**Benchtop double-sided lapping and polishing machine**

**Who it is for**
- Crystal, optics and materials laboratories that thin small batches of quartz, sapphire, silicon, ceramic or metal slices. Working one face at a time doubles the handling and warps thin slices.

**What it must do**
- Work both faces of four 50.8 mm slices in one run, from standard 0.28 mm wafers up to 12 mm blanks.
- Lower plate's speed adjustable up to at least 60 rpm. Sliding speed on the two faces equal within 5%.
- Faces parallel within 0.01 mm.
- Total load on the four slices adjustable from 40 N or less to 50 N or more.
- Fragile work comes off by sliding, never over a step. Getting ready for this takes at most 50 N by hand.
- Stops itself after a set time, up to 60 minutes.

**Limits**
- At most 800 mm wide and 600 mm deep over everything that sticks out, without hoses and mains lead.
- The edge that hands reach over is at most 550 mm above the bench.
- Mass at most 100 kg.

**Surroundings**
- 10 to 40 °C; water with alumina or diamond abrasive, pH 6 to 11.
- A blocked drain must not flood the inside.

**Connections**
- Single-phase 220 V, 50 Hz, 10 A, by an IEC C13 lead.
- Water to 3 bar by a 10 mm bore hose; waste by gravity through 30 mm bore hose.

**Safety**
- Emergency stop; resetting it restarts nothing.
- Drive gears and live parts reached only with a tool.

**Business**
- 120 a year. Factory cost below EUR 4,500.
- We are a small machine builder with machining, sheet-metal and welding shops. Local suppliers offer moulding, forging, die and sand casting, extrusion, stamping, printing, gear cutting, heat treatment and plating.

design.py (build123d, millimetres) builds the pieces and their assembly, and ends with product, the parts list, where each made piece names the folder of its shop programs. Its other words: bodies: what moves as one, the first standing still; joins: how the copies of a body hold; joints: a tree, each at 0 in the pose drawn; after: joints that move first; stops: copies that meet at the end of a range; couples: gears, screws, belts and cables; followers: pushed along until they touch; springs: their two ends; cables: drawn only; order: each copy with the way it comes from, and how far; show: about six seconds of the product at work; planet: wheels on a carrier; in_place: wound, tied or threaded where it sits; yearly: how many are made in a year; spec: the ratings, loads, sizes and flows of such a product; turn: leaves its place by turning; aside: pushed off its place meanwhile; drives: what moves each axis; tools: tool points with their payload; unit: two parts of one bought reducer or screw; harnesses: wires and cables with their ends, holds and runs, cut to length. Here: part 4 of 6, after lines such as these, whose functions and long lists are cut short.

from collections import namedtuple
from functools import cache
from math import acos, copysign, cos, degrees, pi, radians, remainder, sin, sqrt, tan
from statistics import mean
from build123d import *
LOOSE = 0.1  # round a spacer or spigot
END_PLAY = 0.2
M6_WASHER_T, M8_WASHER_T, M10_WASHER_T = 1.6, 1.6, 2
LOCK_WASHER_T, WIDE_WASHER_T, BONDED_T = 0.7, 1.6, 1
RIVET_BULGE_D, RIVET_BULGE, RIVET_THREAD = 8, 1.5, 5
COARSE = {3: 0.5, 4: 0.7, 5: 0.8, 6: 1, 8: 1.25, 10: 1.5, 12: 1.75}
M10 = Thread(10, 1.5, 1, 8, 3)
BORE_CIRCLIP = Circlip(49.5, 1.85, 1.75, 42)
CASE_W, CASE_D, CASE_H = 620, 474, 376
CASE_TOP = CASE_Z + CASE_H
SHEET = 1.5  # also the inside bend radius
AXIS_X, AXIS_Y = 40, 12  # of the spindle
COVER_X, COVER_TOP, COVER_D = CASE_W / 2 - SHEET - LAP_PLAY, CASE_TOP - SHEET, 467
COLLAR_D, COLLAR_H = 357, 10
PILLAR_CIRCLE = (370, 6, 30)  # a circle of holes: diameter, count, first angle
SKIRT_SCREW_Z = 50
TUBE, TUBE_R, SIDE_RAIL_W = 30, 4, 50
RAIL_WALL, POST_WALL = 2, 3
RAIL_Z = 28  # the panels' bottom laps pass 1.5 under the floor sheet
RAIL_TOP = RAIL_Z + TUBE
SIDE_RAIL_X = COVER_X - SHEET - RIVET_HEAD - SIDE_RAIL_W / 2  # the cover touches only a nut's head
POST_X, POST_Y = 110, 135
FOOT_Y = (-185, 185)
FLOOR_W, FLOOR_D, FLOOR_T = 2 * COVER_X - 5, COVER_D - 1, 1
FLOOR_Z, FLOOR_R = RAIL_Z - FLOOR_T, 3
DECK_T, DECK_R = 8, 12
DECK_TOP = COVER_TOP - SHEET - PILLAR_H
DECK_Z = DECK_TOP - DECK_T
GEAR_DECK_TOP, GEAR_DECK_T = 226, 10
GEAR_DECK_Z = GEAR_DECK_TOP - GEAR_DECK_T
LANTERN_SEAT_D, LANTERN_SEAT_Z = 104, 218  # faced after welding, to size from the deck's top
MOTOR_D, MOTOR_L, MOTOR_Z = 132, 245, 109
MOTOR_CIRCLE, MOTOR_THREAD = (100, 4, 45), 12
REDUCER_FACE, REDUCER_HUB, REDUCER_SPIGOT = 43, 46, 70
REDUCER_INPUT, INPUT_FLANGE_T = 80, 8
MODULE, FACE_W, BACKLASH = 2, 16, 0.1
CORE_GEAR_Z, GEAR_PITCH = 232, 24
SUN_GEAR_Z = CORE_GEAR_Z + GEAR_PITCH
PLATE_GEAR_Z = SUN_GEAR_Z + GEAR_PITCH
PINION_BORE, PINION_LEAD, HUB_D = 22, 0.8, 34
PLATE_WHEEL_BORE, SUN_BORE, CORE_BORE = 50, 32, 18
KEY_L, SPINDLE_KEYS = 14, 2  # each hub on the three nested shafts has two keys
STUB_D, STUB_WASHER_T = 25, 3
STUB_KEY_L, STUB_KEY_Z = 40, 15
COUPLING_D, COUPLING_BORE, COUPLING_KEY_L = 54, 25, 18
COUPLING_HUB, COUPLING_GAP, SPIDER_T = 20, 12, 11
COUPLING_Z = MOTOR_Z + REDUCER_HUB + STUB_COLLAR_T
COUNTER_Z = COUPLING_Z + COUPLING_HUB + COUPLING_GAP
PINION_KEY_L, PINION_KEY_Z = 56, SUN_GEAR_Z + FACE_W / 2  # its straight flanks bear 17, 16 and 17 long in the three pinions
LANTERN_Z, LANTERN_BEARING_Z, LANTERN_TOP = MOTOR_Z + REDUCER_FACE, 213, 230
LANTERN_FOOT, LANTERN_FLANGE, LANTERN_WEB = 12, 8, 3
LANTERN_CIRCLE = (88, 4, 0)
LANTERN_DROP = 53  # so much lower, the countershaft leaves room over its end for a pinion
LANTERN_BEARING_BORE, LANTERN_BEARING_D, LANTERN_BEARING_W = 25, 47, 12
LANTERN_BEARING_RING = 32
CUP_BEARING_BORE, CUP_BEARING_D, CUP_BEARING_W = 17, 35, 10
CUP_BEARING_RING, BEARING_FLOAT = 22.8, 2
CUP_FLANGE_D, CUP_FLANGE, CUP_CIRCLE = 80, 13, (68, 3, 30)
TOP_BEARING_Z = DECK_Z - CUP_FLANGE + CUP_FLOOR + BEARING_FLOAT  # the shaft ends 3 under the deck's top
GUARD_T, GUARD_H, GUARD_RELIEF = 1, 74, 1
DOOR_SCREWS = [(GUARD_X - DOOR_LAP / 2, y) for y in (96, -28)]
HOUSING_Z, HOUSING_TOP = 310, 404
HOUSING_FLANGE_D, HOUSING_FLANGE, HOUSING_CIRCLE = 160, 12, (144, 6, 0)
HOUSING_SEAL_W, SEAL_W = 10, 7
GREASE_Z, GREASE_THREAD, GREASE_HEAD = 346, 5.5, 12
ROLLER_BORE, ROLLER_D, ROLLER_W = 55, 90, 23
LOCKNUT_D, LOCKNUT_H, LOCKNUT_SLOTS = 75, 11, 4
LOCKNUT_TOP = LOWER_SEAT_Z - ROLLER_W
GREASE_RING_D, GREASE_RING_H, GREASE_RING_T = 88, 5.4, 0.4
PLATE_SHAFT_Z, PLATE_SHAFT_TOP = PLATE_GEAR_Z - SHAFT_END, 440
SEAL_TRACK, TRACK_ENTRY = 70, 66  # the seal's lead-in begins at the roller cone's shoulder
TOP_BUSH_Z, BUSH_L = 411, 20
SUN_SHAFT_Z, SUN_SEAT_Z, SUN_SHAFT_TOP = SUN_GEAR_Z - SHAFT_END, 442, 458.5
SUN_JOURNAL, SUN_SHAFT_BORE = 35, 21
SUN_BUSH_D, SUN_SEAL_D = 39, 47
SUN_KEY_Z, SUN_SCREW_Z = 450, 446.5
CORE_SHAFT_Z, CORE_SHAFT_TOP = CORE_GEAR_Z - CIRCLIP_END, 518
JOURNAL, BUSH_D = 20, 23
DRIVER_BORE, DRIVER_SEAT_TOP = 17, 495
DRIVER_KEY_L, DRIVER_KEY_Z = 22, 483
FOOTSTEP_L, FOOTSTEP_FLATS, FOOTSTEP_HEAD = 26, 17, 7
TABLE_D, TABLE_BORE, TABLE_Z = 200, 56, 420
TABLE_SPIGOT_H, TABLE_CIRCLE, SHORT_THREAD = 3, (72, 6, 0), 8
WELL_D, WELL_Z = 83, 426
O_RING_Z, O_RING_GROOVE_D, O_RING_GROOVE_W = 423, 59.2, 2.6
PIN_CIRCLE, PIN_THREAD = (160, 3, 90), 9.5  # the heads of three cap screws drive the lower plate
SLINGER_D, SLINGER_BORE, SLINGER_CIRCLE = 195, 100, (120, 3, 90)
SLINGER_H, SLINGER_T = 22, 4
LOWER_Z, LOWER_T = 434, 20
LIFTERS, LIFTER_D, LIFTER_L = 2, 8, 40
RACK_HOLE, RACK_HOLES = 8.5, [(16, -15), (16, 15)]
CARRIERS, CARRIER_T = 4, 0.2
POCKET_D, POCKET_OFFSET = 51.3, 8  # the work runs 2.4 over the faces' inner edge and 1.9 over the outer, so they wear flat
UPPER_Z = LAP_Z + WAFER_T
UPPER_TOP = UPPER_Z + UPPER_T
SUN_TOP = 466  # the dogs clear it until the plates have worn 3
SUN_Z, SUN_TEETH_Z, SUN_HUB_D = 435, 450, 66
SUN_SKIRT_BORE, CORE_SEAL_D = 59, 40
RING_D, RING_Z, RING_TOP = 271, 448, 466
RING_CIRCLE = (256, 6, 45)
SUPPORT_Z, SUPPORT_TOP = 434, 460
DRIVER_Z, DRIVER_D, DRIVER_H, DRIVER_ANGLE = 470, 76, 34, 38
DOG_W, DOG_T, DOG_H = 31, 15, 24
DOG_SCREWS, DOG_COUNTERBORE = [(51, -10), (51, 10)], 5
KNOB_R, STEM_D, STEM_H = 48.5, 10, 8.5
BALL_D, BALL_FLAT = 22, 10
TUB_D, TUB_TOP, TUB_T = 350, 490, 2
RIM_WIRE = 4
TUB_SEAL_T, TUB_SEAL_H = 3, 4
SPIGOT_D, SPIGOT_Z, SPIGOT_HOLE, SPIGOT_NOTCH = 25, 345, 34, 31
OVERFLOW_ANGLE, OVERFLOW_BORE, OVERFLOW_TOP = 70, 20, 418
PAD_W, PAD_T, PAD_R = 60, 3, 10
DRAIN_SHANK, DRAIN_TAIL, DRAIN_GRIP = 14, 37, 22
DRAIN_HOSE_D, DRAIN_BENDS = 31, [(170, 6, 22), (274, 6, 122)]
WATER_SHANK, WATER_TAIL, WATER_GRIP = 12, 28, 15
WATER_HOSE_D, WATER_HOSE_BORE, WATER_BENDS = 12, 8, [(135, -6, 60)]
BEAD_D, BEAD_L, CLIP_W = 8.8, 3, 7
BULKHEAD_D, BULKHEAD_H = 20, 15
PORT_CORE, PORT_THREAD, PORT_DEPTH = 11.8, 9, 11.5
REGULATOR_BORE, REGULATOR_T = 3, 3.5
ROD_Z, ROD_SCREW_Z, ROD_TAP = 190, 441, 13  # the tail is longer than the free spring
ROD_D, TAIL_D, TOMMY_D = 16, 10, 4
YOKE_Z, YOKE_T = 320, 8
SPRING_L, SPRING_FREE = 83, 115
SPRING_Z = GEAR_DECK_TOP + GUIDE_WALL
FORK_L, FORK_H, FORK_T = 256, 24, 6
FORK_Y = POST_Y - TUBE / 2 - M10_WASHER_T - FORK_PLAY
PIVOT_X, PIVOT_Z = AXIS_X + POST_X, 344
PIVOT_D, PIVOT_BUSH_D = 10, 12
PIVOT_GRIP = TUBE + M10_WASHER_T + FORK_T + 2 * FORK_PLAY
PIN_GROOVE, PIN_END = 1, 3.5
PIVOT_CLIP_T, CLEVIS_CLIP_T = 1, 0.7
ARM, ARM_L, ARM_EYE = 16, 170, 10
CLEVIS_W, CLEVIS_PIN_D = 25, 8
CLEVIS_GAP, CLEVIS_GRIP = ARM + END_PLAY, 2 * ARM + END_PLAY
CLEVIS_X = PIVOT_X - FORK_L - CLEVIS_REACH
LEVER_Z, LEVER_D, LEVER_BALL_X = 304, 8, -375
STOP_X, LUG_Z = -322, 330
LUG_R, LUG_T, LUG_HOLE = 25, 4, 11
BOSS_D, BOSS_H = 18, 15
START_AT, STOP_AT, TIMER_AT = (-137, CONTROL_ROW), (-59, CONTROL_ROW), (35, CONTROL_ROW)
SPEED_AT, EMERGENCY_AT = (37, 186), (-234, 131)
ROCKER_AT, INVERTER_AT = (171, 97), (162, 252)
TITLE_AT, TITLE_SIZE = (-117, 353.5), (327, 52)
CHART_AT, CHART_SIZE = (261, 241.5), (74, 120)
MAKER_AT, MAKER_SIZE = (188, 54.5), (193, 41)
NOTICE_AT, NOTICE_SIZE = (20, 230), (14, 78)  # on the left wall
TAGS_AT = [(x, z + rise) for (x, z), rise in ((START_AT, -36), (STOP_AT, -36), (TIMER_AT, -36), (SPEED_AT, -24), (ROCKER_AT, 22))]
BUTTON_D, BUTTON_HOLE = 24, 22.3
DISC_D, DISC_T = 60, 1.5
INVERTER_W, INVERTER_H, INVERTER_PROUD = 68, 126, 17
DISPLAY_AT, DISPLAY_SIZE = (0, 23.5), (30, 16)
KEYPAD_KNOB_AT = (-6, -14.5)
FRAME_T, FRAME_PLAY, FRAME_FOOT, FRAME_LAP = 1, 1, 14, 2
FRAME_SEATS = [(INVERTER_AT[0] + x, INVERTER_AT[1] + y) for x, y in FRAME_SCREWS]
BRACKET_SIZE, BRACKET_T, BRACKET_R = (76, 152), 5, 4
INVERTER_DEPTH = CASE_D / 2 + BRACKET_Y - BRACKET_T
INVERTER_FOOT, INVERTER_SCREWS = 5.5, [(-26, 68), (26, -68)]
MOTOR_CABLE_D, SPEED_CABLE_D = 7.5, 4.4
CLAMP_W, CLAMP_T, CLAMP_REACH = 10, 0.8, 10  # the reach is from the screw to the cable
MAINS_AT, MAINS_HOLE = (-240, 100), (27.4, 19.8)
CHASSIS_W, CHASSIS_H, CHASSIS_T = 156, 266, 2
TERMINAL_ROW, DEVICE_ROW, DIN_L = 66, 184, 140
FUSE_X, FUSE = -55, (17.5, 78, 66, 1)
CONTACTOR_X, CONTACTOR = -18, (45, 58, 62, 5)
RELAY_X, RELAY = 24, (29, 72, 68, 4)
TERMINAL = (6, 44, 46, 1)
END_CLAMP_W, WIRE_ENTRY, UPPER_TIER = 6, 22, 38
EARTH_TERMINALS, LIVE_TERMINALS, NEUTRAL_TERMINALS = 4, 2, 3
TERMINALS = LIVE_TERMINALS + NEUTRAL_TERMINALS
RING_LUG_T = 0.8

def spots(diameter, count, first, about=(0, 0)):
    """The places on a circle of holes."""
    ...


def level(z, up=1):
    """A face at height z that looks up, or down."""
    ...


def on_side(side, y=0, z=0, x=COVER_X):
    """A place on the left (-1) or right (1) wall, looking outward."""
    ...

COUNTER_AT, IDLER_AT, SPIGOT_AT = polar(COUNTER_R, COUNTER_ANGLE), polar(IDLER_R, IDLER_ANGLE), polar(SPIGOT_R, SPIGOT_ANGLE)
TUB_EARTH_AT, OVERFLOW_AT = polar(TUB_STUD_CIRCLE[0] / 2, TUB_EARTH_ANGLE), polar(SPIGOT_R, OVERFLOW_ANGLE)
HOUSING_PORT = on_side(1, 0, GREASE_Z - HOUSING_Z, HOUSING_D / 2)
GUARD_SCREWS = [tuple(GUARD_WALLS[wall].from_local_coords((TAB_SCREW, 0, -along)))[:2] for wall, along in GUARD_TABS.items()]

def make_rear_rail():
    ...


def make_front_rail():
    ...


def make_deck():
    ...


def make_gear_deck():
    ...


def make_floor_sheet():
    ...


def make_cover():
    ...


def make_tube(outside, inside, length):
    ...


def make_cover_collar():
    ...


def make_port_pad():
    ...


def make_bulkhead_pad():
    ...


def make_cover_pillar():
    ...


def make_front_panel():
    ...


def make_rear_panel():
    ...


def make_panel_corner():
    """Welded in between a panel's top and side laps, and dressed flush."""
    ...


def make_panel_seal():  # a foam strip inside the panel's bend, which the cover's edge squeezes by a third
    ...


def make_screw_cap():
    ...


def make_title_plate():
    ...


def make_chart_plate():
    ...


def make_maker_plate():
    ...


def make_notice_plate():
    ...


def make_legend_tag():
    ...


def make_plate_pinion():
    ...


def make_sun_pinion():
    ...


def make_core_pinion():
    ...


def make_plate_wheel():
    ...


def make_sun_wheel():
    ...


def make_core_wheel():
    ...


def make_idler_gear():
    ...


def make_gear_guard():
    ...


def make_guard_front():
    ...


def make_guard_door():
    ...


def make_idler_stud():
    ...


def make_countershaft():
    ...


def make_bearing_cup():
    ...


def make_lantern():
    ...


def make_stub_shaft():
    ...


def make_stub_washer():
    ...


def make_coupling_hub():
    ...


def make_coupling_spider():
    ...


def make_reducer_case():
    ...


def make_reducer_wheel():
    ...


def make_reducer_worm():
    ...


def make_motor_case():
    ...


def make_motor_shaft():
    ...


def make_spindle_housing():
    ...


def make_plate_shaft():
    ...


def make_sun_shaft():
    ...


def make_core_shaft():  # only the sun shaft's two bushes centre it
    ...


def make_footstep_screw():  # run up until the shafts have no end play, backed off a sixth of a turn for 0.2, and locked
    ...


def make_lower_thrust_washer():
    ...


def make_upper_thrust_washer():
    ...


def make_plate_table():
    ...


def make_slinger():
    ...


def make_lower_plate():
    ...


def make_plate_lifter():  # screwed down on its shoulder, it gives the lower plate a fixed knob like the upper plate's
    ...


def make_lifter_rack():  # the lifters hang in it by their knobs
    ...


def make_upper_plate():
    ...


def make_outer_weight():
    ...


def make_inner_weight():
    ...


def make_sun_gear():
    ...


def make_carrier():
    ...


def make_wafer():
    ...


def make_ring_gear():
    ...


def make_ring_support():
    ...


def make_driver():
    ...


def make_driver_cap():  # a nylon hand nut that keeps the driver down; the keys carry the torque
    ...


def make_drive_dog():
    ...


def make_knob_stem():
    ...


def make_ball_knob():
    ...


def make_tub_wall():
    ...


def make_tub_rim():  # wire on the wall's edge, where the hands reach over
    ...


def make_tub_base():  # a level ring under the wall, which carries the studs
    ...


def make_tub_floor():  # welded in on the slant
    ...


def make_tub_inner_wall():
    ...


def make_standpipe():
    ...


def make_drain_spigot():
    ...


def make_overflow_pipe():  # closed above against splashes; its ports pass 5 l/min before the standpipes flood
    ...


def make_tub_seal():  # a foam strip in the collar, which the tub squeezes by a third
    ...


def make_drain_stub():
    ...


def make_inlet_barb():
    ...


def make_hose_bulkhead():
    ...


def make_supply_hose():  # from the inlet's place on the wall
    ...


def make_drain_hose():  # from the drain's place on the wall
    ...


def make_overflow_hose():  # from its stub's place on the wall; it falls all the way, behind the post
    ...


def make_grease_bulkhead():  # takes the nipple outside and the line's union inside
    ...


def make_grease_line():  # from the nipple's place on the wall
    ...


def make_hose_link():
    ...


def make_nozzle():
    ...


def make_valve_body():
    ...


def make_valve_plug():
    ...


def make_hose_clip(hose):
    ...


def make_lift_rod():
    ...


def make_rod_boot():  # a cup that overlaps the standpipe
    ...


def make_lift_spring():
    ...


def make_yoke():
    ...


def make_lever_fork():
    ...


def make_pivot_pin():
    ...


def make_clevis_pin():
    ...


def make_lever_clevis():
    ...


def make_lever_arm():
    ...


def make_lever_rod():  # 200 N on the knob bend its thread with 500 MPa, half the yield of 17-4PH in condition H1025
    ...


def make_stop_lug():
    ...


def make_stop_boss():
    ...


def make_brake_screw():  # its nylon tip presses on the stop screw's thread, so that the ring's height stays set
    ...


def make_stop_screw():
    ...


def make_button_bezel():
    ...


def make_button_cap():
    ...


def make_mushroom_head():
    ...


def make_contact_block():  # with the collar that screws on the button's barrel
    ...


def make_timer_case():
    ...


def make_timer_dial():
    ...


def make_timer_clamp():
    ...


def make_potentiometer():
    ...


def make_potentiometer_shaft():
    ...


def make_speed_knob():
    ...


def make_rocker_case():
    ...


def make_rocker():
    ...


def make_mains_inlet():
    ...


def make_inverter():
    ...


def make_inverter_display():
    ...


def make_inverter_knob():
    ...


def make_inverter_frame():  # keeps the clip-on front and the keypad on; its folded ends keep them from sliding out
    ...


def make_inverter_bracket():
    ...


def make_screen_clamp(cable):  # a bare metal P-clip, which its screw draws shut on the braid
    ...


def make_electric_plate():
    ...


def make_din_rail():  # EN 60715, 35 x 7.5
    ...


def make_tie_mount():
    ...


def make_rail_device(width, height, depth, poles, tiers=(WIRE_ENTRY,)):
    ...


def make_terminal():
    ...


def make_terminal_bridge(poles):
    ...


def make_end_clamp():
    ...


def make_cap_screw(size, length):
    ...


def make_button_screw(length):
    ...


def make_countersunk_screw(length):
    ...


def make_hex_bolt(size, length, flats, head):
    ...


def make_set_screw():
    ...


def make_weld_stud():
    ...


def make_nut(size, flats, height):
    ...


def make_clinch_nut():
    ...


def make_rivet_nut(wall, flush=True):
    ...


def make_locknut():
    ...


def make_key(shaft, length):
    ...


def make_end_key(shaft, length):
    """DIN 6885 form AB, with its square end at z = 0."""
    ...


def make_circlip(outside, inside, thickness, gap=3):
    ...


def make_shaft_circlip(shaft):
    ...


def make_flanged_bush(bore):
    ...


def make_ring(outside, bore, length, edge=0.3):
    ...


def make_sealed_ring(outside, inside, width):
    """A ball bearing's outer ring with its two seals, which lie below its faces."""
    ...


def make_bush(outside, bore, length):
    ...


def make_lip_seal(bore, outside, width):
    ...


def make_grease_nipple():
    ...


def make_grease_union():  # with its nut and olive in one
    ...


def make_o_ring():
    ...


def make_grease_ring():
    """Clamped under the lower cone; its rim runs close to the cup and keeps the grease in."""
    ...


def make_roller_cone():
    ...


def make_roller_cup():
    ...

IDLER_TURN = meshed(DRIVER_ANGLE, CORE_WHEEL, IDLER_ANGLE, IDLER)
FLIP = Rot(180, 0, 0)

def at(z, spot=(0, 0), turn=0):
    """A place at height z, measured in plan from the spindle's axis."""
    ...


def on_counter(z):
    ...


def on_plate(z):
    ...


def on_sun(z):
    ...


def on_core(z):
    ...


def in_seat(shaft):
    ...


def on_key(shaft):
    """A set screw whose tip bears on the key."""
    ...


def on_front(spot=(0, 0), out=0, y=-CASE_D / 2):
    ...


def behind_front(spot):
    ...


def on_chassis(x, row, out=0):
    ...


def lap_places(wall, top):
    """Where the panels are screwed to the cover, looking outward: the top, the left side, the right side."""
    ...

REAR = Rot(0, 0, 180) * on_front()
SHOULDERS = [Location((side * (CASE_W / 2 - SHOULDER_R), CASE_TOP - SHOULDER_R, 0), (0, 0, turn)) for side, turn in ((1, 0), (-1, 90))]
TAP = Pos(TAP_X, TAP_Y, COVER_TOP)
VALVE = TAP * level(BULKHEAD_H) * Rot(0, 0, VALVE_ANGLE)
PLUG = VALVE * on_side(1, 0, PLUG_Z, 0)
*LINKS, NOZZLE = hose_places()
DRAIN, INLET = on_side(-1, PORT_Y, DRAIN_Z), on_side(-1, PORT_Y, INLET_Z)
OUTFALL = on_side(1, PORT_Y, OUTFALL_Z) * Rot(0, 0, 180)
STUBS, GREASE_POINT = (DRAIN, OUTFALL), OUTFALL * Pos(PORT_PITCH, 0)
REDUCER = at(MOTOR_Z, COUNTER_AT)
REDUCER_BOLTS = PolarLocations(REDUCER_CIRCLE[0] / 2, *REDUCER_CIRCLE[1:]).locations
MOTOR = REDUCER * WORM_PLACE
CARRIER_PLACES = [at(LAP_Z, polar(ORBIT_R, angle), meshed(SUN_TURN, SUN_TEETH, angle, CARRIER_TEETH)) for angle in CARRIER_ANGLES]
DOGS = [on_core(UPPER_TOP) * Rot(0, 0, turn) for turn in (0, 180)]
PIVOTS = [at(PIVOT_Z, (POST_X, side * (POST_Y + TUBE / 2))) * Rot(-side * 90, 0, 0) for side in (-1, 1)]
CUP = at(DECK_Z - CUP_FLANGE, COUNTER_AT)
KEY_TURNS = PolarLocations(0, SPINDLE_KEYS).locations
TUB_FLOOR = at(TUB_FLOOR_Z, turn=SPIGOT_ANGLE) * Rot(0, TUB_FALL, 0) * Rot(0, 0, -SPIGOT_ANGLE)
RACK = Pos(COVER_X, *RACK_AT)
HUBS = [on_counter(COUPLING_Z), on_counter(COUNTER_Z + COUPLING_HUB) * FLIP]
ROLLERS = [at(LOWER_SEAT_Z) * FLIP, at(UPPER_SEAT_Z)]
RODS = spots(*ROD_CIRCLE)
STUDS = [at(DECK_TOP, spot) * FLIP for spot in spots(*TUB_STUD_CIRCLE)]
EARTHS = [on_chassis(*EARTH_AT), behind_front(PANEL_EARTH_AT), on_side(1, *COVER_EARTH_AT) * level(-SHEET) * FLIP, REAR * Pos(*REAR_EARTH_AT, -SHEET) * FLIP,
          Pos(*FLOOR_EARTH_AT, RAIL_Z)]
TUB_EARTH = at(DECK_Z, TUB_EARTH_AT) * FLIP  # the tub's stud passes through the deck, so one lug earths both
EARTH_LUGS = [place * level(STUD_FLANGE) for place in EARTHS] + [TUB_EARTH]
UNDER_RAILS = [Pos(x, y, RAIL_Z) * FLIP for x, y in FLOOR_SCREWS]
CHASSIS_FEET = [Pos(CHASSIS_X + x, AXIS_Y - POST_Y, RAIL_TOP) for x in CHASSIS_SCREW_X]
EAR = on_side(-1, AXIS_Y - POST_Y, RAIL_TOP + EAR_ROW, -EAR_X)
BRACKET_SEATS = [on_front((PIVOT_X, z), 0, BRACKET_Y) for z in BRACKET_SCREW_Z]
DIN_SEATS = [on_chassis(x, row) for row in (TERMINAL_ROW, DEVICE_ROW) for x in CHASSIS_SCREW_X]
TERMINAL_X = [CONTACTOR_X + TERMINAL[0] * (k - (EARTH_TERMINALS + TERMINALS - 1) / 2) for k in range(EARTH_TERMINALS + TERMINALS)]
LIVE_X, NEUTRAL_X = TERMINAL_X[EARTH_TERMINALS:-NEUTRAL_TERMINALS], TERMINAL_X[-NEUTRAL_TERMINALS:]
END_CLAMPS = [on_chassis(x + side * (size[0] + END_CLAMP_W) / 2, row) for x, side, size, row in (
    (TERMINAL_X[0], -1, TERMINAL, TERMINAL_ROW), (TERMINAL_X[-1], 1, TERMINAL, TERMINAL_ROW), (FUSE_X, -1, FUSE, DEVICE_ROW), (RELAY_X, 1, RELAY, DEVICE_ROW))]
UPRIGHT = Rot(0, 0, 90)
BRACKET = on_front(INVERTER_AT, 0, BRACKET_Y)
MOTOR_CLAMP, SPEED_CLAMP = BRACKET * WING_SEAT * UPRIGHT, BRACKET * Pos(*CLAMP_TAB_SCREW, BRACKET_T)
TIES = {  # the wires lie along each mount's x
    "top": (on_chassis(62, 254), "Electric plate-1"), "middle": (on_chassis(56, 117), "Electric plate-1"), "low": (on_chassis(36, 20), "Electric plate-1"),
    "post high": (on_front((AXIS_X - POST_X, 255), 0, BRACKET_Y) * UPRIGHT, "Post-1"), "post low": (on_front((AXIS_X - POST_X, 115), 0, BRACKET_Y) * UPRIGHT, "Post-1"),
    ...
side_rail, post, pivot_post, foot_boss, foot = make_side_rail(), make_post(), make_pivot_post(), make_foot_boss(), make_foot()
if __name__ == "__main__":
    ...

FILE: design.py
    corner, pillar, tag, clinch_nut, m4_button = make_panel_corner(), make_cover_pillar(), make_legend_tag(), make_clinch_nut(), make_button_screw(8)
    hub, set_screw, low_key, hub_key = make_coupling_hub(), make_set_screw(), make_key(SUN_BORE, KEY_L), make_end_key(COUPLING_BORE, COUPLING_KEY_L)
    core_key, driver_key, panel_seal, lifter = make_end_key(CORE_BORE, KEY_L), make_key(DRIVER_BORE, DRIVER_KEY_L), make_panel_seal(), make_plate_lifter()
    carrier, wafer, dog, stem, ball = make_carrier(), make_wafer(), make_drive_dog(), make_knob_stem(), make_ball_knob()
    link, standpipe, lift_rod, boot, pivot_pin = make_hose_link(), make_standpipe(), make_lift_rod(), make_rod_boot(), make_pivot_pin()
    m12_nut, m6_nut, m6_washer, m10_washer, stud = make_nut(12, 18, 6), make_nut(6, 10, 5.2), make_tube(12, 6.4, M6_WASHER_T), make_tube(20, 10.5, M10_WASHER_T), make_weld_stud()
    m8_thin_nut, lock_washer = make_nut(8, 13, 4), make_tube(11, 6.4, LOCK_WASHER_T)
    port_pad, drain_stub, drain_nut, drain_clip, union = make_port_pad(), make_drain_stub(), make_nut(30, 36, 8), make_hose_clip(DRAIN_HOSE_D), make_grease_union()
    bezel, button_cap, block, terminal, din_rail = make_button_bezel(), make_button_cap(), make_contact_block(), make_terminal(), make_din_rail()
    assembly = Compound(children=[
        *[Rot(0, 0, turn) * Pos(SIDE_RAIL_X, 0, RAIL_Z + TUBE / 2) * side_rail for turn in (180, 0)],  # Side rail
        Pos(0, AXIS_Y - POST_Y, RAIL_Z + TUBE / 2) * make_front_rail(),  # Front rail-1
        Pos(0, AXIS_Y + POST_Y, RAIL_Z + TUBE / 2) * make_rear_rail(),  # Rear rail-1
        *[at(RAIL_TOP, (-POST_X, side * POST_Y)) * post for side in (-1, 1)],  # Post
        *[at(RAIL_TOP, (POST_X, side * POST_Y)) * pivot_post for side in (-1, 1)],  # Pivot post
        *[Pos(side * SIDE_RAIL_X, y, RAIL_Z) * foot_boss for side in (-1, 1) for y in FOOT_Y],  # Foot boss
        at(GEAR_DECK_Z) * make_gear_deck(),  # Gear deck-1
        at(DECK_Z) * make_deck(),  # Deck-1
        level(FLOOR_Z) * make_floor_sheet(),  # Floor sheet-1
        *[place * make_rivet_nut(RAIL_WALL) for place in UNDER_RAILS + CHASSIS_FEET],  # Rail rivet nut
        *[place * make_rivet_nut(POST_WALL) for place in BRACKET_SEATS + [EAR]],  # Post rivet nut
        *[on_side(side, 0, SKIRT_SCREW_Z, SIDE_RAIL_X + SIDE_RAIL_W / 2) * make_rivet_nut(RAIL_WALL, flush=False) for side in (-1, 1)],  # Skirt rivet nut
        *[place * level(FLOOR_T) * make_button_screw(10) for place in UNDER_RAILS],  # Floor screw
        *[Pos(side * SIDE_RAIL_X, y, 0) * foot for side in (-1, 1) for y in FOOT_Y],  # Foot
        *[Pos(side * SIDE_RAIL_X, y, RAIL_Z) * FLIP * m8_thin_nut for side in (-1, 1) for y in FOOT_Y],  # Foot nut

        Location() * make_cover(),  # Cover-1
        at(COVER_TOP) * make_cover_collar(),  # Cover collar-1
        *[place * level(-SHEET - PAD_T) * port_pad for place in STUBS],  # Port pad
        TAP * level(-SHEET - PAD_T) * make_bulkhead_pad(),  # Bulkhead pad-1
        at(COVER_TOP + COLLAR_H - TUB_SEAL_H) * make_tub_seal(),  # Tub seal-1
        *[at(DECK_TOP, spot) * pillar for spot in spots(*PILLAR_CIRCLE)],  # Cover pillar
        *[at(COVER_TOP, spot) * m4_button for spot in spots(*PILLAR_CIRCLE)],  # Cover screw
        *[on_side(side, 0, SKIRT_SCREW_Z) * make_button_screw(12) for side in (-1, 1)],  # Skirt screw
        *[on_side(side, 0, SKIRT_SCREW_Z) * make_screw_cap() for side in (-1, 1)],  # Screw cap
        *[place * FLIP * clinch_nut for place in lap_places(COVER_X - SHEET, COVER_TOP - SHEET)],  # Clinch nut
        on_front() * make_front_panel(),  # Front panel-1
        REAR * make_rear_panel(),  # Rear panel-1
        *[panel * shoulder * corner for panel in (on_front(), REAR) for shoulder in SHOULDERS],  # Panel corner
        *[Rot(0, 0, turn) * Pos(0, SHEET - CASE_D / 2) * panel_seal for turn in (0, 180)],  # Panel seal
        *[place * m4_button for place in lap_places(CASE_W / 2, CASE_TOP)],  # Panel screw
        on_front(TITLE_AT) * make_title_plate(),  # Title plate-1
        on_front(CHART_AT) * make_chart_plate(),  # Chart plate-1
        on_front(MAKER_AT) * make_maker_plate(),  # Maker plate-1
        on_side(-1, *NOTICE_AT) * make_notice_plate(),  # Notice plate-1
        *[on_front(spot) * tag for spot in TAGS_AT],  # Legend tag
        RACK * make_lifter_rack(),  # Lifter rack-1
        *[RACK * Pos(x, y, LUG_T - LIFTER_L) * lifter for x, y in RACK_HOLES],  # Plate lifter
        *[RACK * Pos(x, y, LUG_T) * ball for x, y in RACK_HOLES],  # Lifter knob

        MOTOR * make_motor_case(),  # Motor case-1
        MOTOR * make_motor_shaft(),  # Motor shaft-1
        *[MOTOR * Pos(x, y, INPUT_FLANGE_T) * make_hex_bolt(6, 16, 10, 4) for x, y in spots(*MOTOR_CIRCLE)],  # Motor bolt
        REDUCER * make_reducer_case(),  # Reducer case-1
        MOTOR * make_reducer_worm(),  # Reducer worm-1
        on_counter(MOTOR_Z) * make_reducer_wheel(),  # Reducer wheel-1
        *[at(LANTERN_Z + LANTERN_FOOT, COUNTER_AT) * place * UPRIGHT * make_hex_bolt(8, 25, 13, 5.3) for place in REDUCER_BOLTS],  # Reducer bolt
        on_counter(MOTOR_Z) * make_stub_shaft(),  # Stub shaft-1
        on_counter(MOTOR_Z + STUB_KEY_Z) * in_seat(STUB_D) * make_key(STUB_D, STUB_KEY_L),  # Stub key-1
        on_counter(MOTOR_Z - REDUCER_HUB) * FLIP * make_stub_washer(),  # Stub washer-1
        *[on_counter(z) * FLIP * make_shaft_circlip(STUB_D) for z in (MOTOR_Z - REDUCER_HUB - STUB_WASHER_T, LANTERN_BEARING_Z)],  # Circlip 25
        *[place * hub for place in HUBS],  # Coupling hub
        *[place * level(COUPLING_HUB) * in_seat(COUPLING_BORE) * hub_key for place in HUBS],  # Coupling key
        *[place * level(COUPLING_HUB / 2) * on_key(COUPLING_BORE) * set_screw for place in HUBS],  # Coupling set screw
        on_counter(COUPLING_Z + COUPLING_HUB) * make_coupling_spider(),  # Coupling spider-1
        at(LANTERN_Z, COUNTER_AT) * make_lantern(),  # Lantern-1
        *[at(LANTERN_SEAT_Z - LANTERN_FLANGE, spot) * FLIP * make_hex_bolt(6, 16, 10, 4) for spot in spots(*LANTERN_CIRCLE, COUNTER_AT)],  # Lantern bolt
        on_counter(LANTERN_BEARING_Z) * make_ring(LANTERN_BEARING_RING, LANTERN_BEARING_BORE, LANTERN_BEARING_W),  # Lantern bearing inner-1
        on_counter(LANTERN_BEARING_Z) * make_sealed_ring(LANTERN_BEARING_D, LANTERN_BEARING_RING + LOOSE, LANTERN_BEARING_W),  # Lantern bearing outer-1
        on_counter(LANTERN_BEARING_Z + LANTERN_BEARING_W) * make_circlip(BORE_CIRCLIP.groove, BORE_CIRCLIP.back, BORE_CIRCLIP.thickness, 10),  # Bore circlip-1
        on_counter(COUNTER_Z) * make_countershaft(),  # Countershaft-1
        on_counter(PINION_KEY_Z) * in_seat(PINION_BORE) * make_key(PINION_BORE, PINION_KEY_L),  # Pinion key-1
        on_counter(CORE_GEAR_Z) * make_core_pinion(),  # Core pinion-1
        on_counter(SUN_GEAR_Z) * make_sun_pinion(),  # Sun pinion-1
        on_counter(PLATE_GEAR_Z + FACE_W) * FLIP * make_plate_pinion(),  # Plate pinion-1
        on_counter(PLATE_GEAR_Z + FACE_W) * make_shaft_circlip(PINION_BORE),  # Circlip 22-1
        CUP * make_bearing_cup(),  # Bearing cup-1
        *[CUP * Pos(x, y) * FLIP * make_cap_screw(5, 20) for x, y in spots(*CUP_CIRCLE)],  # Cup screw
        on_counter(TOP_BEARING_Z) * make_ring(CUP_BEARING_RING, CUP_BEARING_BORE, CUP_BEARING_W),  # Cup bearing inner-1
        on_counter(TOP_BEARING_Z) * make_sealed_ring(CUP_BEARING_D, CUP_BEARING_RING + LOOSE, CUP_BEARING_W),  # Cup bearing outer-1
        on_counter(TOP_BEARING_Z + CUP_BEARING_W) * make_shaft_circlip(CUP_BEARING_BORE),  # Circlip 17-1
        at(CORE_GEAR_Z + FACE_W + END_PLAY, IDLER_AT) * make_shaft_circlip(JOURNAL),  # Circlip 20-1
        at(GEAR_DECK_TOP, IDLER_AT) * make_idler_stud(),  # Idler stud-1
        at(GEAR_DECK_Z, IDLER_AT) * FLIP * make_tube(16, 8.4, M8_WASHER_T),  # Idler washer-1
        at(GEAR_DECK_Z - M8_WASHER_T, IDLER_AT) * FLIP * make_nut(8, 13, 6.8),  # Idler nut-1
        at(CORE_GEAR_Z, IDLER_AT, IDLER_TURN) * make_idler_gear(),  # Idler gear-1
        at(CORE_GEAR_Z, IDLER_AT) * make_bush(BUSH_D, JOURNAL, FACE_W),  # Idler bush-1
        at(GEAR_DECK_TOP) * make_gear_guard(),  # Gear guard-1

        at(GEAR_DECK_TOP) * make_guard_front(),  # Guard front-1
        at(GEAR_DECK_TOP) * make_guard_door(),  # Guard door-1
        *[at(GEAR_DECK_TOP + GUARD_T, spot) * m4_button for spot in GUARD_SCREWS],  # Guard screw
        *[at(GEAR_DECK_TOP + GUARD_H - GUARD_T, spot) * FLIP * clinch_nut for spot in DOOR_SCREWS],  # Door nut
        *[at(GEAR_DECK_TOP + GUARD_H + GUARD_T, spot) * m4_button for spot in DOOR_SCREWS],  # Door screw

        at(HOUSING_Z) * make_spindle_housing(),  # Spindle housing-1
        *[at(DECK_TOP + HOUSING_FLANGE, spot) * make_cap_screw(6, 20) for spot in spots(*HOUSING_CIRCLE)],  # Housing screw
        GREASE_POINT * make_grease_bulkhead(),  # Grease bulkhead-1
        GREASE_POINT * level(GREASE_HEAD) * make_grease_nipple(),  # Grease nipple-1
        *[place * union for place in (at(HOUSING_Z) * HOUSING_PORT, GREASE_POINT * level(-WATER_SHANK, -1))],  # Grease union
        Pos(GREASE_POINT.position) * make_grease_line(),  # Grease line-1
        *[place * make_roller_cup() for place in ROLLERS],  # Roller cup
        *[place * make_roller_cone() for place in ROLLERS],  # Roller cone
        at(HOUSING_TOP - HOUSING_SEAL_W) * make_lip_seal(SEAL_TRACK, ROLLER_D, HOUSING_SEAL_W),  # Housing seal-1
        on_plate(PLATE_SHAFT_Z) * make_plate_shaft(),  # Plate shaft-1
        at(LOCKNUT_TOP) * make_grease_ring(),  # Grease ring-1
        on_plate(LOCKNUT_TOP - GREASE_RING_T - LOCKNUT_H) * make_locknut(),  # Locknut-1
        on_plate(PLATE_GEAR_Z) * make_plate_wheel(),  # Plate wheel-1
        *[on_plate(PLATE_GEAR_Z + FACE_W / 2) * turn * in_seat(PLATE_WHEEL_BORE) * low_key for turn in KEY_TURNS],  # Plate key
        on_plate(PLATE_GEAR_Z) * FLIP * make_shaft_circlip(PLATE_WHEEL_BORE),  # Circlip 50-1
        *[at(z) * make_bush(SUN_BUSH_D, SUN_JOURNAL, BUSH_L) for z in (PLATE_SHAFT_Z, TOP_BUSH_Z)],  # Sun shaft bush
        at(PLATE_SHAFT_TOP - SEAL_W) * make_lip_seal(SUN_JOURNAL, SUN_SEAL_D, SEAL_W),  # Sun shaft seal-1
        on_sun(SUN_SHAFT_Z) * make_sun_shaft(),  # Sun shaft-1
        on_sun(SUN_GEAR_Z) * make_sun_wheel(),  # Sun wheel-1
        *[on_sun(z) * turn * in_seat(SUN_BORE) * low_key for turn in KEY_TURNS for z in (SUN_GEAR_Z + FACE_W / 2, SUN_KEY_Z)],  # Sun key
        on_sun(SUN_GEAR_Z) * FLIP * make_shaft_circlip(SUN_BORE),  # Circlip 32-1
        at(SUN_GEAR_Z + FACE_W) * make_upper_thrust_washer(),  # Upper thrust washer-1
        *[at(z) * make_bush(BUSH_D, JOURNAL, BUSH_L) for z in (SUN_SHAFT_Z, SUN_SHAFT_TOP - BUSH_L)],  # Core shaft bush
        on_core(CORE_SHAFT_Z) * make_core_shaft(),  # Core shaft-1
        on_core(CORE_GEAR_Z) * make_core_wheel(),  # Core wheel-1
        *[on_core(CORE_GEAR_Z) * turn * FLIP * in_seat(CORE_BORE) * core_key for turn in KEY_TURNS],  # Core key
        on_core(CORE_GEAR_Z) * UPRIGHT * FLIP * make_shaft_circlip(CORE_BORE),  # Circlip 18-1
        *[on_core(DRIVER_KEY_Z) * turn * in_seat(DRIVER_BORE) * driver_key for turn in KEY_TURNS],  # Driver key
        at(CORE_GEAR_Z + FACE_W) * make_lower_thrust_washer(),  # Lower thrust washer-1
        at(CORE_SHAFT_Z - FOOTSTEP_L - FOOTSTEP_HEAD) * make_footstep_screw(),  # Footstep screw-1
        at(GEAR_DECK_Z) * FLIP * m12_nut,  # Footstep nut-1
        on_plate(TABLE_Z) * make_plate_table(),  # Plate table-1
        at(O_RING_Z) * make_o_ring(),  # Table O-ring-1
        *[on_plate(WELL_Z) * Pos(x, y) * make_tube(9, 5.7, BONDED_T) for x, y in spots(*TABLE_CIRCLE)],  # Table washer
        *[on_plate(WELL_Z + BONDED_T) * Pos(x, y) * make_cap_screw(5, 12) for x, y in spots(*TABLE_CIRCLE)],  # Table screw
        *[on_plate(LOWER_Z) * Pos(x, y) * make_cap_screw(5, 8) for x, y in spots(*PIN_CIRCLE)],  # Drive pin
        on_plate(TABLE_Z) * make_slinger(),  # Slinger-1
        *[on_plate(TABLE_Z - SLINGER_T) * Pos(x, y) * FLIP * make_cap_screw(4, 10) for x, y in spots(*SLINGER_CIRCLE)],  # Slinger screw

        on_plate(LOWER_Z) * make_lower_plate(),  # Lower plate-1
        on_sun(SUN_Z) * make_sun_gear(),  # Sun gear-1
        on_sun(SUN_SCREW_Z) * on_key(SUN_BORE) * set_screw,  # Sun set screw-1
        at(SUN_TOP - SEAL_W) * make_lip_seal(JOURNAL, CORE_SEAL_D, SEAL_W),  # Core shaft seal-1
        *[place * carrier for place in CARRIER_PLACES],  # Carrier
        *[place * Pos(POCKET_OFFSET, 0) * wafer for place in CARRIER_PLACES],  # Wafer
        at(SUPPORT_Z) * make_ring_support(),  # Ring support-1
        at(RING_Z) * make_ring_gear(),  # Ring gear-1
        *[at(RING_TOP, spot) * make_countersunk_screw(25) for spot in spots(*RING_CIRCLE)],  # Ring screw
        on_core(DRIVER_Z) * make_driver(),  # Driver-1
        on_core(DRIVER_Z + DRIVER_H) * make_driver_cap(),  # Driver cap-1
        on_core(UPPER_Z) * make_upper_plate(),  # Upper plate-1
        *[place * dog for place in DOGS],  # Drive dog
        *[place * Pos(x, y, DOG_H - DOG_COUNTERBORE) * make_cap_screw(4, 25) for place in DOGS for x, y in DOG_SCREWS],  # Dog screw
        *[place * Pos(KNOB_R, 0, DOG_H) * stem for place in DOGS],  # Knob stem
        *[place * Pos(KNOB_R, 0, DOG_H + STEM_H) * ball for place in DOGS],  # Plate knob
        at(UPPER_TOP) * make_outer_weight(),  # Outer weight-1
        at(UPPER_TOP) * make_inner_weight(),  # Inner weight-1

        at(DECK_TOP) * make_tub_base(),  # Tub base-1
        TUB_FLOOR * make_tub_floor(),  # Tub floor-1
        at(DECK_TOP + TUB_T) * make_tub_wall(),  # Tub wall-1
        at(TUB_TOP - RIM_WIRE / 2) * make_tub_rim(),  # Tub rim-1
        at(DECK_TOP + TUB_T) * make_tub_inner_wall(),  # Tub inner wall-1
        *[at(DECK_TOP, spot) * standpipe for spot in RODS],  # Standpipe
        at(SPIGOT_Z, SPIGOT_AT) * make_drain_spigot(),  # Drain spigot-1
        at(SPIGOT_Z, OVERFLOW_AT, OVERFLOW_ANGLE + 90) * make_overflow_pipe(),  # Overflow pipe-1
        *[place * stud for place in STUDS],  # Tub stud
        *[place * level(DECK_T) * m6_washer for place in STUDS],  # Tub washer
        *[place * level(DECK_T + M6_WASHER_T) * m6_nut for place in STUDS],  # Tub nut
        *[place * drain_stub for place in STUBS],  # Drain stub
        *[place * level(-SHEET - PAD_T, -1) * drain_nut for place in STUBS],  # Drain nut
        Pos(DRAIN.position) * make_drain_hose(),  # Drain hose-1
        Pos(OUTFALL.position) * make_overflow_hose(),  # Overflow hose-1
        *[place * level(CLIP_W) * drain_clip for place in (DRAIN * level(-DRAIN_TAIL), at(SPIGOT_Z, SPIGOT_AT), at(SPIGOT_Z, OVERFLOW_AT), OUTFALL * level(-DRAIN_TAIL))],  # Drain clip
        INLET * make_inlet_barb(),  # Inlet barb-1
        TAP * make_hose_bulkhead(),  # Hose bulkhead-1
        TAP * level(BULKHEAD_H - PORT_DEPTH) * make_tube(PORT_CORE, REGULATOR_BORE, REGULATOR_T),  # Flow regulator-1
        *[place * level(-SHEET - PAD_T, -1) * m12_nut for place in (INLET, TAP, GREASE_POINT)],  # Fitting nut
        Pos(INLET.position) * make_supply_hose(),  # Supply hose-1
        *[place * level(2 * BEAD_L - WATER_TAIL) * make_hose_clip(WATER_HOSE_D) for place in (INLET, TAP)],  # Supply clip
        VALVE * make_valve_body(),  # Valve body-1
        PLUG * make_valve_plug(),  # Valve plug-1
        *[place * link for place in LINKS],  # Hose link
        NOZZLE * make_nozzle(),  # Nozzle-1

        *[at(ROD_Z, spot) * lift_rod for spot in RODS],  # Lift rod
        *[at(SUPPORT_Z, spot) * boot for spot in RODS],  # Rod boot
        *[at(ROD_SCREW_Z, spot) * make_cap_screw(6, 20) for spot in RODS],  # Rod screw
        *[at(DECK_Z, spot) * FLIP * make_flanged_bush(ROD_D) for spot in RODS],  # Upper guide bush
        *[at(GEAR_DECK_TOP, spot) * make_flanged_bush(TAIL_D) for spot in RODS],  # Lower guide bush
        *[at(SPRING_Z, spot) * make_lift_spring() for spot in RODS],  # Lift spring
        *[at(SPRING_Z + SPRING_L, spot) * m10_washer for spot in RODS],  # Seat washer
        *[at(YOKE_Z, spot) * FLIP * m12_nut for spot in RODS],  # Yoke nut
        at(YOKE_Z) * make_yoke(),  # Yoke-1
        Pos(PIVOT_X, AXIS_Y, PIVOT_Z) * make_lever_fork(),  # Lever fork-1
        *[place * pivot_pin for place in PIVOTS],  # Pivot pin
        *[place * level(FORK_Y - POST_Y - TUBE / 2, -1) * make_bush(PIVOT_BUSH_D, PIVOT_D, FORK_T) for place in PIVOTS],  # Pivot bush
        *[place * level(-TUBE, -1) * m10_washer for place in PIVOTS],  # Pivot washer
        *[place * level(-PIVOT_GRIP, -1) * make_circlip(16, PIVOT_D - 2 * PIN_GROOVE, PIVOT_CLIP_T, 7) for place in PIVOTS],  # Pivot clip
        Pos(CLEVIS_X, AXIS_Y, LEVER_Z) * make_lever_clevis(),  # Lever clevis-1
        Pos(CLEVIS_X, AXIS_Y, LEVER_Z + ARM) * make_clevis_pin(),  # Clevis pin-1
        Pos(CLEVIS_X, AXIS_Y, LEVER_Z + ARM) * level(-CLEVIS_GRIP, -1) * make_circlip(12, CLEVIS_PIN_D - 2 * PIN_GROOVE, CLEVIS_CLIP_T, 5.3),  # Clevis clip-1
        Pos(CLEVIS_X, AXIS_Y, LEVER_Z) * make_lever_arm(),  # Lever arm-1
        on_side(-1, AXIS_Y, LEVER_Z, ARM_L - CLEVIS_X) * make_lever_rod(),  # Lever rod-1
        on_side(-1, AXIS_Y, LEVER_Z, ARM_L - CLEVIS_X) * m8_thin_nut,  # Lever nut-1
        on_side(-1, AXIS_Y, LEVER_Z, -LEVER_BALL_X - BALL_FLAT) * ball,  # Lever knob-1
        Pos(STOP_X, AXIS_Y, LUG_Z) * make_stop_lug(),  # Stop lug-1
        Pos(STOP_X, AXIS_Y, LUG_Z - BOSS_H) * make_stop_boss(),  # Stop boss-1
        Pos(STOP_X, AXIS_Y, LEVER_Z + LEVER_D / 2) * make_stop_screw(),  # Stop screw-1
        Location((STOP_X, AXIS_Y + M10.d / 2, LUG_Z - BOSS_H / 2), (-90, 0, 0)) * make_brake_screw(),  # Brake screw-1

        on_front(START_AT) * bezel,  # Start bezel-1
        on_front(START_AT) * button_cap,  # Start button-1
        on_front(STOP_AT) * bezel,  # Stop bezel-1
        on_front(STOP_AT) * button_cap,  # Stop button-1
        on_front(EMERGENCY_AT) * make_tube(DISC_D, BUTTON_HOLE, DISC_T),  # Emergency disc-1
        on_front(EMERGENCY_AT, DISC_T) * bezel,  # Emergency bezel-1
        on_front(EMERGENCY_AT, DISC_T) * make_mushroom_head(),  # Emergency button-1
        *[on_front(spot, -SHEET) * block for spot in (START_AT, STOP_AT, EMERGENCY_AT)],  # Contact block
        on_front(TIMER_AT) * make_timer_case(),  # Timer case-1
        on_front(TIMER_AT) * make_timer_dial(),  # Timer dial-1
        on_front(TIMER_AT, -SHEET) * make_timer_clamp(),  # Timer clamp-1
        on_front(SPEED_AT) * make_potentiometer(),  # Potentiometer-1
        on_front(SPEED_AT) * make_potentiometer_shaft(),  # Potentiometer shaft-1
        on_front(SPEED_AT) * make_nut(8, 11, 2),  # Potentiometer nut-1
        on_front(SPEED_AT) * make_speed_knob(),  # Speed knob-1
        on_front(ROCKER_AT) * make_rocker_case(),  # Rocker case-1
        on_front(ROCKER_AT) * make_rocker(),  # Rocker-1
        on_front(INVERTER_AT) * make_inverter(),  # Inverter-1
        on_front(INVERTER_AT, INVERTER_PROUD) * Pos(*DISPLAY_AT) * make_inverter_display(),  # Inverter display-1
        on_front(INVERTER_AT, INVERTER_PROUD) * Pos(*KEYPAD_KNOB_AT) * make_inverter_knob(),  # Inverter knob-1
        on_front(INVERTER_AT) * make_inverter_frame(),  # Inverter frame-1
        *[behind_front(spot) * clinch_nut for spot in FRAME_SEATS],  # Frame nut
        *[on_front(spot, FRAME_T) * m4_button for spot in FRAME_SEATS],  # Frame screw
        *[on_front(INVERTER_AT, INVERTER_FOOT - INVERTER_DEPTH) * Pos(x, y) * make_button_screw(10) for x, y in INVERTER_SCREWS],  # Inverter screw
        BRACKET * make_inverter_bracket(),  # Inverter bracket-1
        MOTOR_CLAMP * make_screen_clamp(MOTOR_CABLE_D),  # Motor screen clamp-1
        SPEED_CLAMP * make_screen_clamp(SPEED_CABLE_D),  # Speed screen clamp-1
        *[place * level(2 * CLAMP_T) * m4_button for place in (MOTOR_CLAMP, SPEED_CLAMP)],  # Clamp screw
        *[place * level(BRACKET_T) * make_tube(12, 4.3, WIDE_WASHER_T) for place in BRACKET_SEATS],  # Bracket washer
        *[place * level(BRACKET_T + WIDE_WASHER_T) * make_button_screw(16) for place in BRACKET_SEATS],  # Bracket screw
        REAR * Pos(*MAINS_AT) * make_mains_inlet(),  # Mains inlet-1
        on_chassis(0, 0) * make_electric_plate(),  # Electric plate-1
        *[place * level(CHASSIS_T) * make_button_screw(12) for place in CHASSIS_FEET + [EAR]],  # Electric plate screw
        *[on_chassis(0, row) * din_rail for row in (TERMINAL_ROW, DEVICE_ROW)],  # DIN rail
        *[place * make_tie_mount() for place, _ in TIES.values()],  # Tie mount
        *[place * level(-CHASSIS_T, -1) * clinch_nut for place in DIN_SEATS],  # Rail nut
        *[place * level(1) * m4_button for place in DIN_SEATS],  # Rail screw
        on_chassis(FUSE_X, DEVICE_ROW) * make_rail_device(*FUSE),  # Fuse holder-1
        on_chassis(CONTACTOR_X, DEVICE_ROW) * make_rail_device(*CONTACTOR),  # Contactor-1
        on_chassis(RELAY_X, DEVICE_ROW) * make_rail_device(*RELAY, (WIRE_ENTRY, UPPER_TIER)),  # Run relay-1
        *[on_chassis(x, TERMINAL_ROW) * terminal for x in LIVE_X + NEUTRAL_X],  # Terminal
        *[on_chassis(x, TERMINAL_ROW) * terminal for x in TERMINAL_X[:EARTH_TERMINALS]],  # Earth terminal
        on_chassis(mean(LIVE_X), TERMINAL_ROW, TERMINAL[2]) * make_terminal_bridge(LIVE_TERMINALS),  # Live bridge-1
        on_chassis(mean(NEUTRAL_X), TERMINAL_ROW, TERMINAL[2]) * make_terminal_bridge(NEUTRAL_TERMINALS),  # Neutral bridge-1
        *[place * make_end_clamp() for place in END_CLAMPS],  # End clamp
        *[place * stud for place in EARTHS],  # Earth stud
        TUB_EARTH * level(-DECK_T) * stud,  # Tub earth stud-1
        *[place * lock_washer for place in EARTH_LUGS],  # Earth washer
        *[place * level(LOCK_WASHER_T + RING_LUG_T) * m6_nut for place in EARTH_LUGS],  # Earth nut
    ])


# ================================================================ product
def each(name, count=1):
    return [f"{name}-{k + 1}" for k in range(count)]


def one(*names):
    return [f"{name}-1" for name in names]


def way(place, along=(0, 0, 1)):
    """A direction of a placed piece, in the product's frame."""
    return list((place * Pos(*along)).position - place.position)


def thread(male, size, pitch, start, end, spot=(0, 0)):
    return {"male": male, "d": size, "pitch": pitch, "from": [*spot, start], "to": [*spot, end]}


def stud_thread(size, tip, shoulder):
    return thread(True, size.d, size.pitch, tip, shoulder + copysign(size.width, tip - shoulder))


def made(material, finish, *names, **more):
    return {name: {"folder": name.lower().replace(" ", "_"), "material": material, "finish": finish, **more} for name in names}


def bought(what, finish, material, grams, **more):
    return {"bought": what, "finish": finish, "material": material, "grams": grams, **more}


def rivet_nut(head, wall):
    start = -wall - RIVET_BULGE
    return bought(f"blind rivet nut M4, knurled, {head} head, grip 0.5 to 3", "zinc steel", "steel", 1.2, set=True, threads=[thread(False, 4, COARSE[4], start, start - RIVET_THREAD)])


def standard(what, *names, **more):
    return {name: {"bought": what, **more} for name in names}


def put(copies, direction, travel):
    return {"put": [copies] if isinstance(copies, str) else copies, "from": direction, "travel": travel}


def in_turn(copies, direction, travel):
    return [put(copy, direction, travel) for copy in copies]


def both_sides(copies, shaft, travel):
    """The keys of a shaft: half of them from each side."""
    return [put(half, way(shaft, side), travel) for half, side in ((copies[:len(copies) // 2], RIGHT), (copies[len(copies) // 2:], LEFT))]


def joined(kind, copies, to):
    """Each copy to one piece, or to its own of several."""
    return [[copy, other, kind] for copy, other in zip(copies, [to] * len(copies) if isinstance(to, str) else to)]


def joint(name, kind, on, moves, place, axis=(0, 0, 1), **more):
    return {"name": name, "type": kind, "on": on, "moves": moves, "at": list(place.position), "axis": way(place, axis), **more}


ABOVE, BELOW, LEFT, RIGHT, FRONT, BACK = [0, 0, 1], [0, 0, -1], [-1, 0, 0], [1, 0, 0], [0, -1, 0], [0, 1, 0]
GREY, BLUE, FRAME_PAINT, STAINLESS = "#cbcbc6 paint", "#1272cf paint", "dark grey paint", "stainless steel"
HOSE_BLUE, ORANGE, CREAM, BLACK, RED, WHITE = "#23669a plastic", "#ee8438 plastic", "#ebe6b8 plastic", "black plastic", "#d8403e plastic", "#e2e0da plastic"
A2 = {"finish": STAINLESS, "material": "stainless steel 304"}
MOTOR_UNIT = "induction motor, frame 80 B14, 4 poles, three-phase 220 V 550 W, 1390 rpm"
REDUCER_UNIT = "worm reducer size 50, 20:1, IEC 80 B14 input, hollow output 25"
INVERTER_UNIT = "frequency inverter 220 V 750 W with keypad"
CUP_BEARING_UNIT, LANTERN_BEARING_UNIT = "sealed ball bearing 6003-2RS, 17 x 35 x 10", "sealed ball bearing 6005-2RS, 25 x 47 x 12"
ROLLER_UNIT = "taper roller bearing 32011, 55 x 90 x 23"
HOSE_UNIT = "jointed coolant hose 1/4 inch with G1/4 valve and round nozzle"
START_UNIT, STOP_UNIT, EMERGENCY_UNIT = "push button 22 mm, green, spring return", "push button 22 mm, red, spring return", "emergency stop button 22 mm, latching"
TIMER_UNIT, SPEED_UNIT, ROCKER_UNIT = "analogue timer relay 48 x 48, 60 minute range, 220 V 5 A", "potentiometer 24 mm, 5 kilohm 0.5 W", "rocker switch, two poles, 250 V 16 A"
CARRIER_NUMBERS = range(1, CARRIERS + 1)
POSTS = each("Post", 2) + each("Pivot post", 2)
RAIL_RIVET_NUTS = each("Rail rivet nut", len(UNDER_RAILS + CHASSIS_FEET))
HOSE_LINKS = each("Hose link", len(LINKS))
LANTERN_LOWERED = dict.fromkeys(one("Lantern", "Countershaft", "Lantern bearing inner", "Lantern bearing outer", "Bore circlip", "Pinion key")
                                + ["Circlip 25-2", "Coupling key-2", "Coupling hub-2", "Coupling set screw-2"], [0, 0, -LANTERN_DROP])
RAIL_DEVICES = one("Fuse holder", "Contactor", "Run relay") + ["End clamp-3", "End clamp-4"]
RAIL_TERMINALS = each("Terminal", TERMINALS) + each("Earth terminal", EARTH_TERMINALS) + each("End clamp", 2)
FRONT_LABELS = one("Title plate", "Chart plate", "Maker plate") + each("Legend tag", len(TAGS_AT))
PANEL_SCREWS, CLINCH_NUTS = each("Panel screw", 18), each("Clinch nut", 18)
TIE_MOUNTS, SIGNAL_TIES = each("Tie mount", len(TIES)), ("relay tie", "signal", "deck", "speed tie", "speed low")
PANEL_MOUNTS = [copy for copy, (_, host) in zip(TIE_MOUNTS, TIES.values()) if host == "Front panel-1"]
HOLDS = {name: {"tie": copy, "at": list((place * level(8 if name in SIGNAL_TIES else 10)).position), "along": way(place, RIGHT),
                **({"after": "@front panel"} if copy in PANEL_MOUNTS else {})} for copy, (name, (place, _)) in zip(TIE_MOUNTS, TIES.items())}
LIVE, NEUTRAL, EARTH, CONTROL, RETURN = "1.5 mm2 brown", "1.5 mm2 blue", "1.5 mm2 green-yellow", "1 mm2 red", "1 mm2 blue"
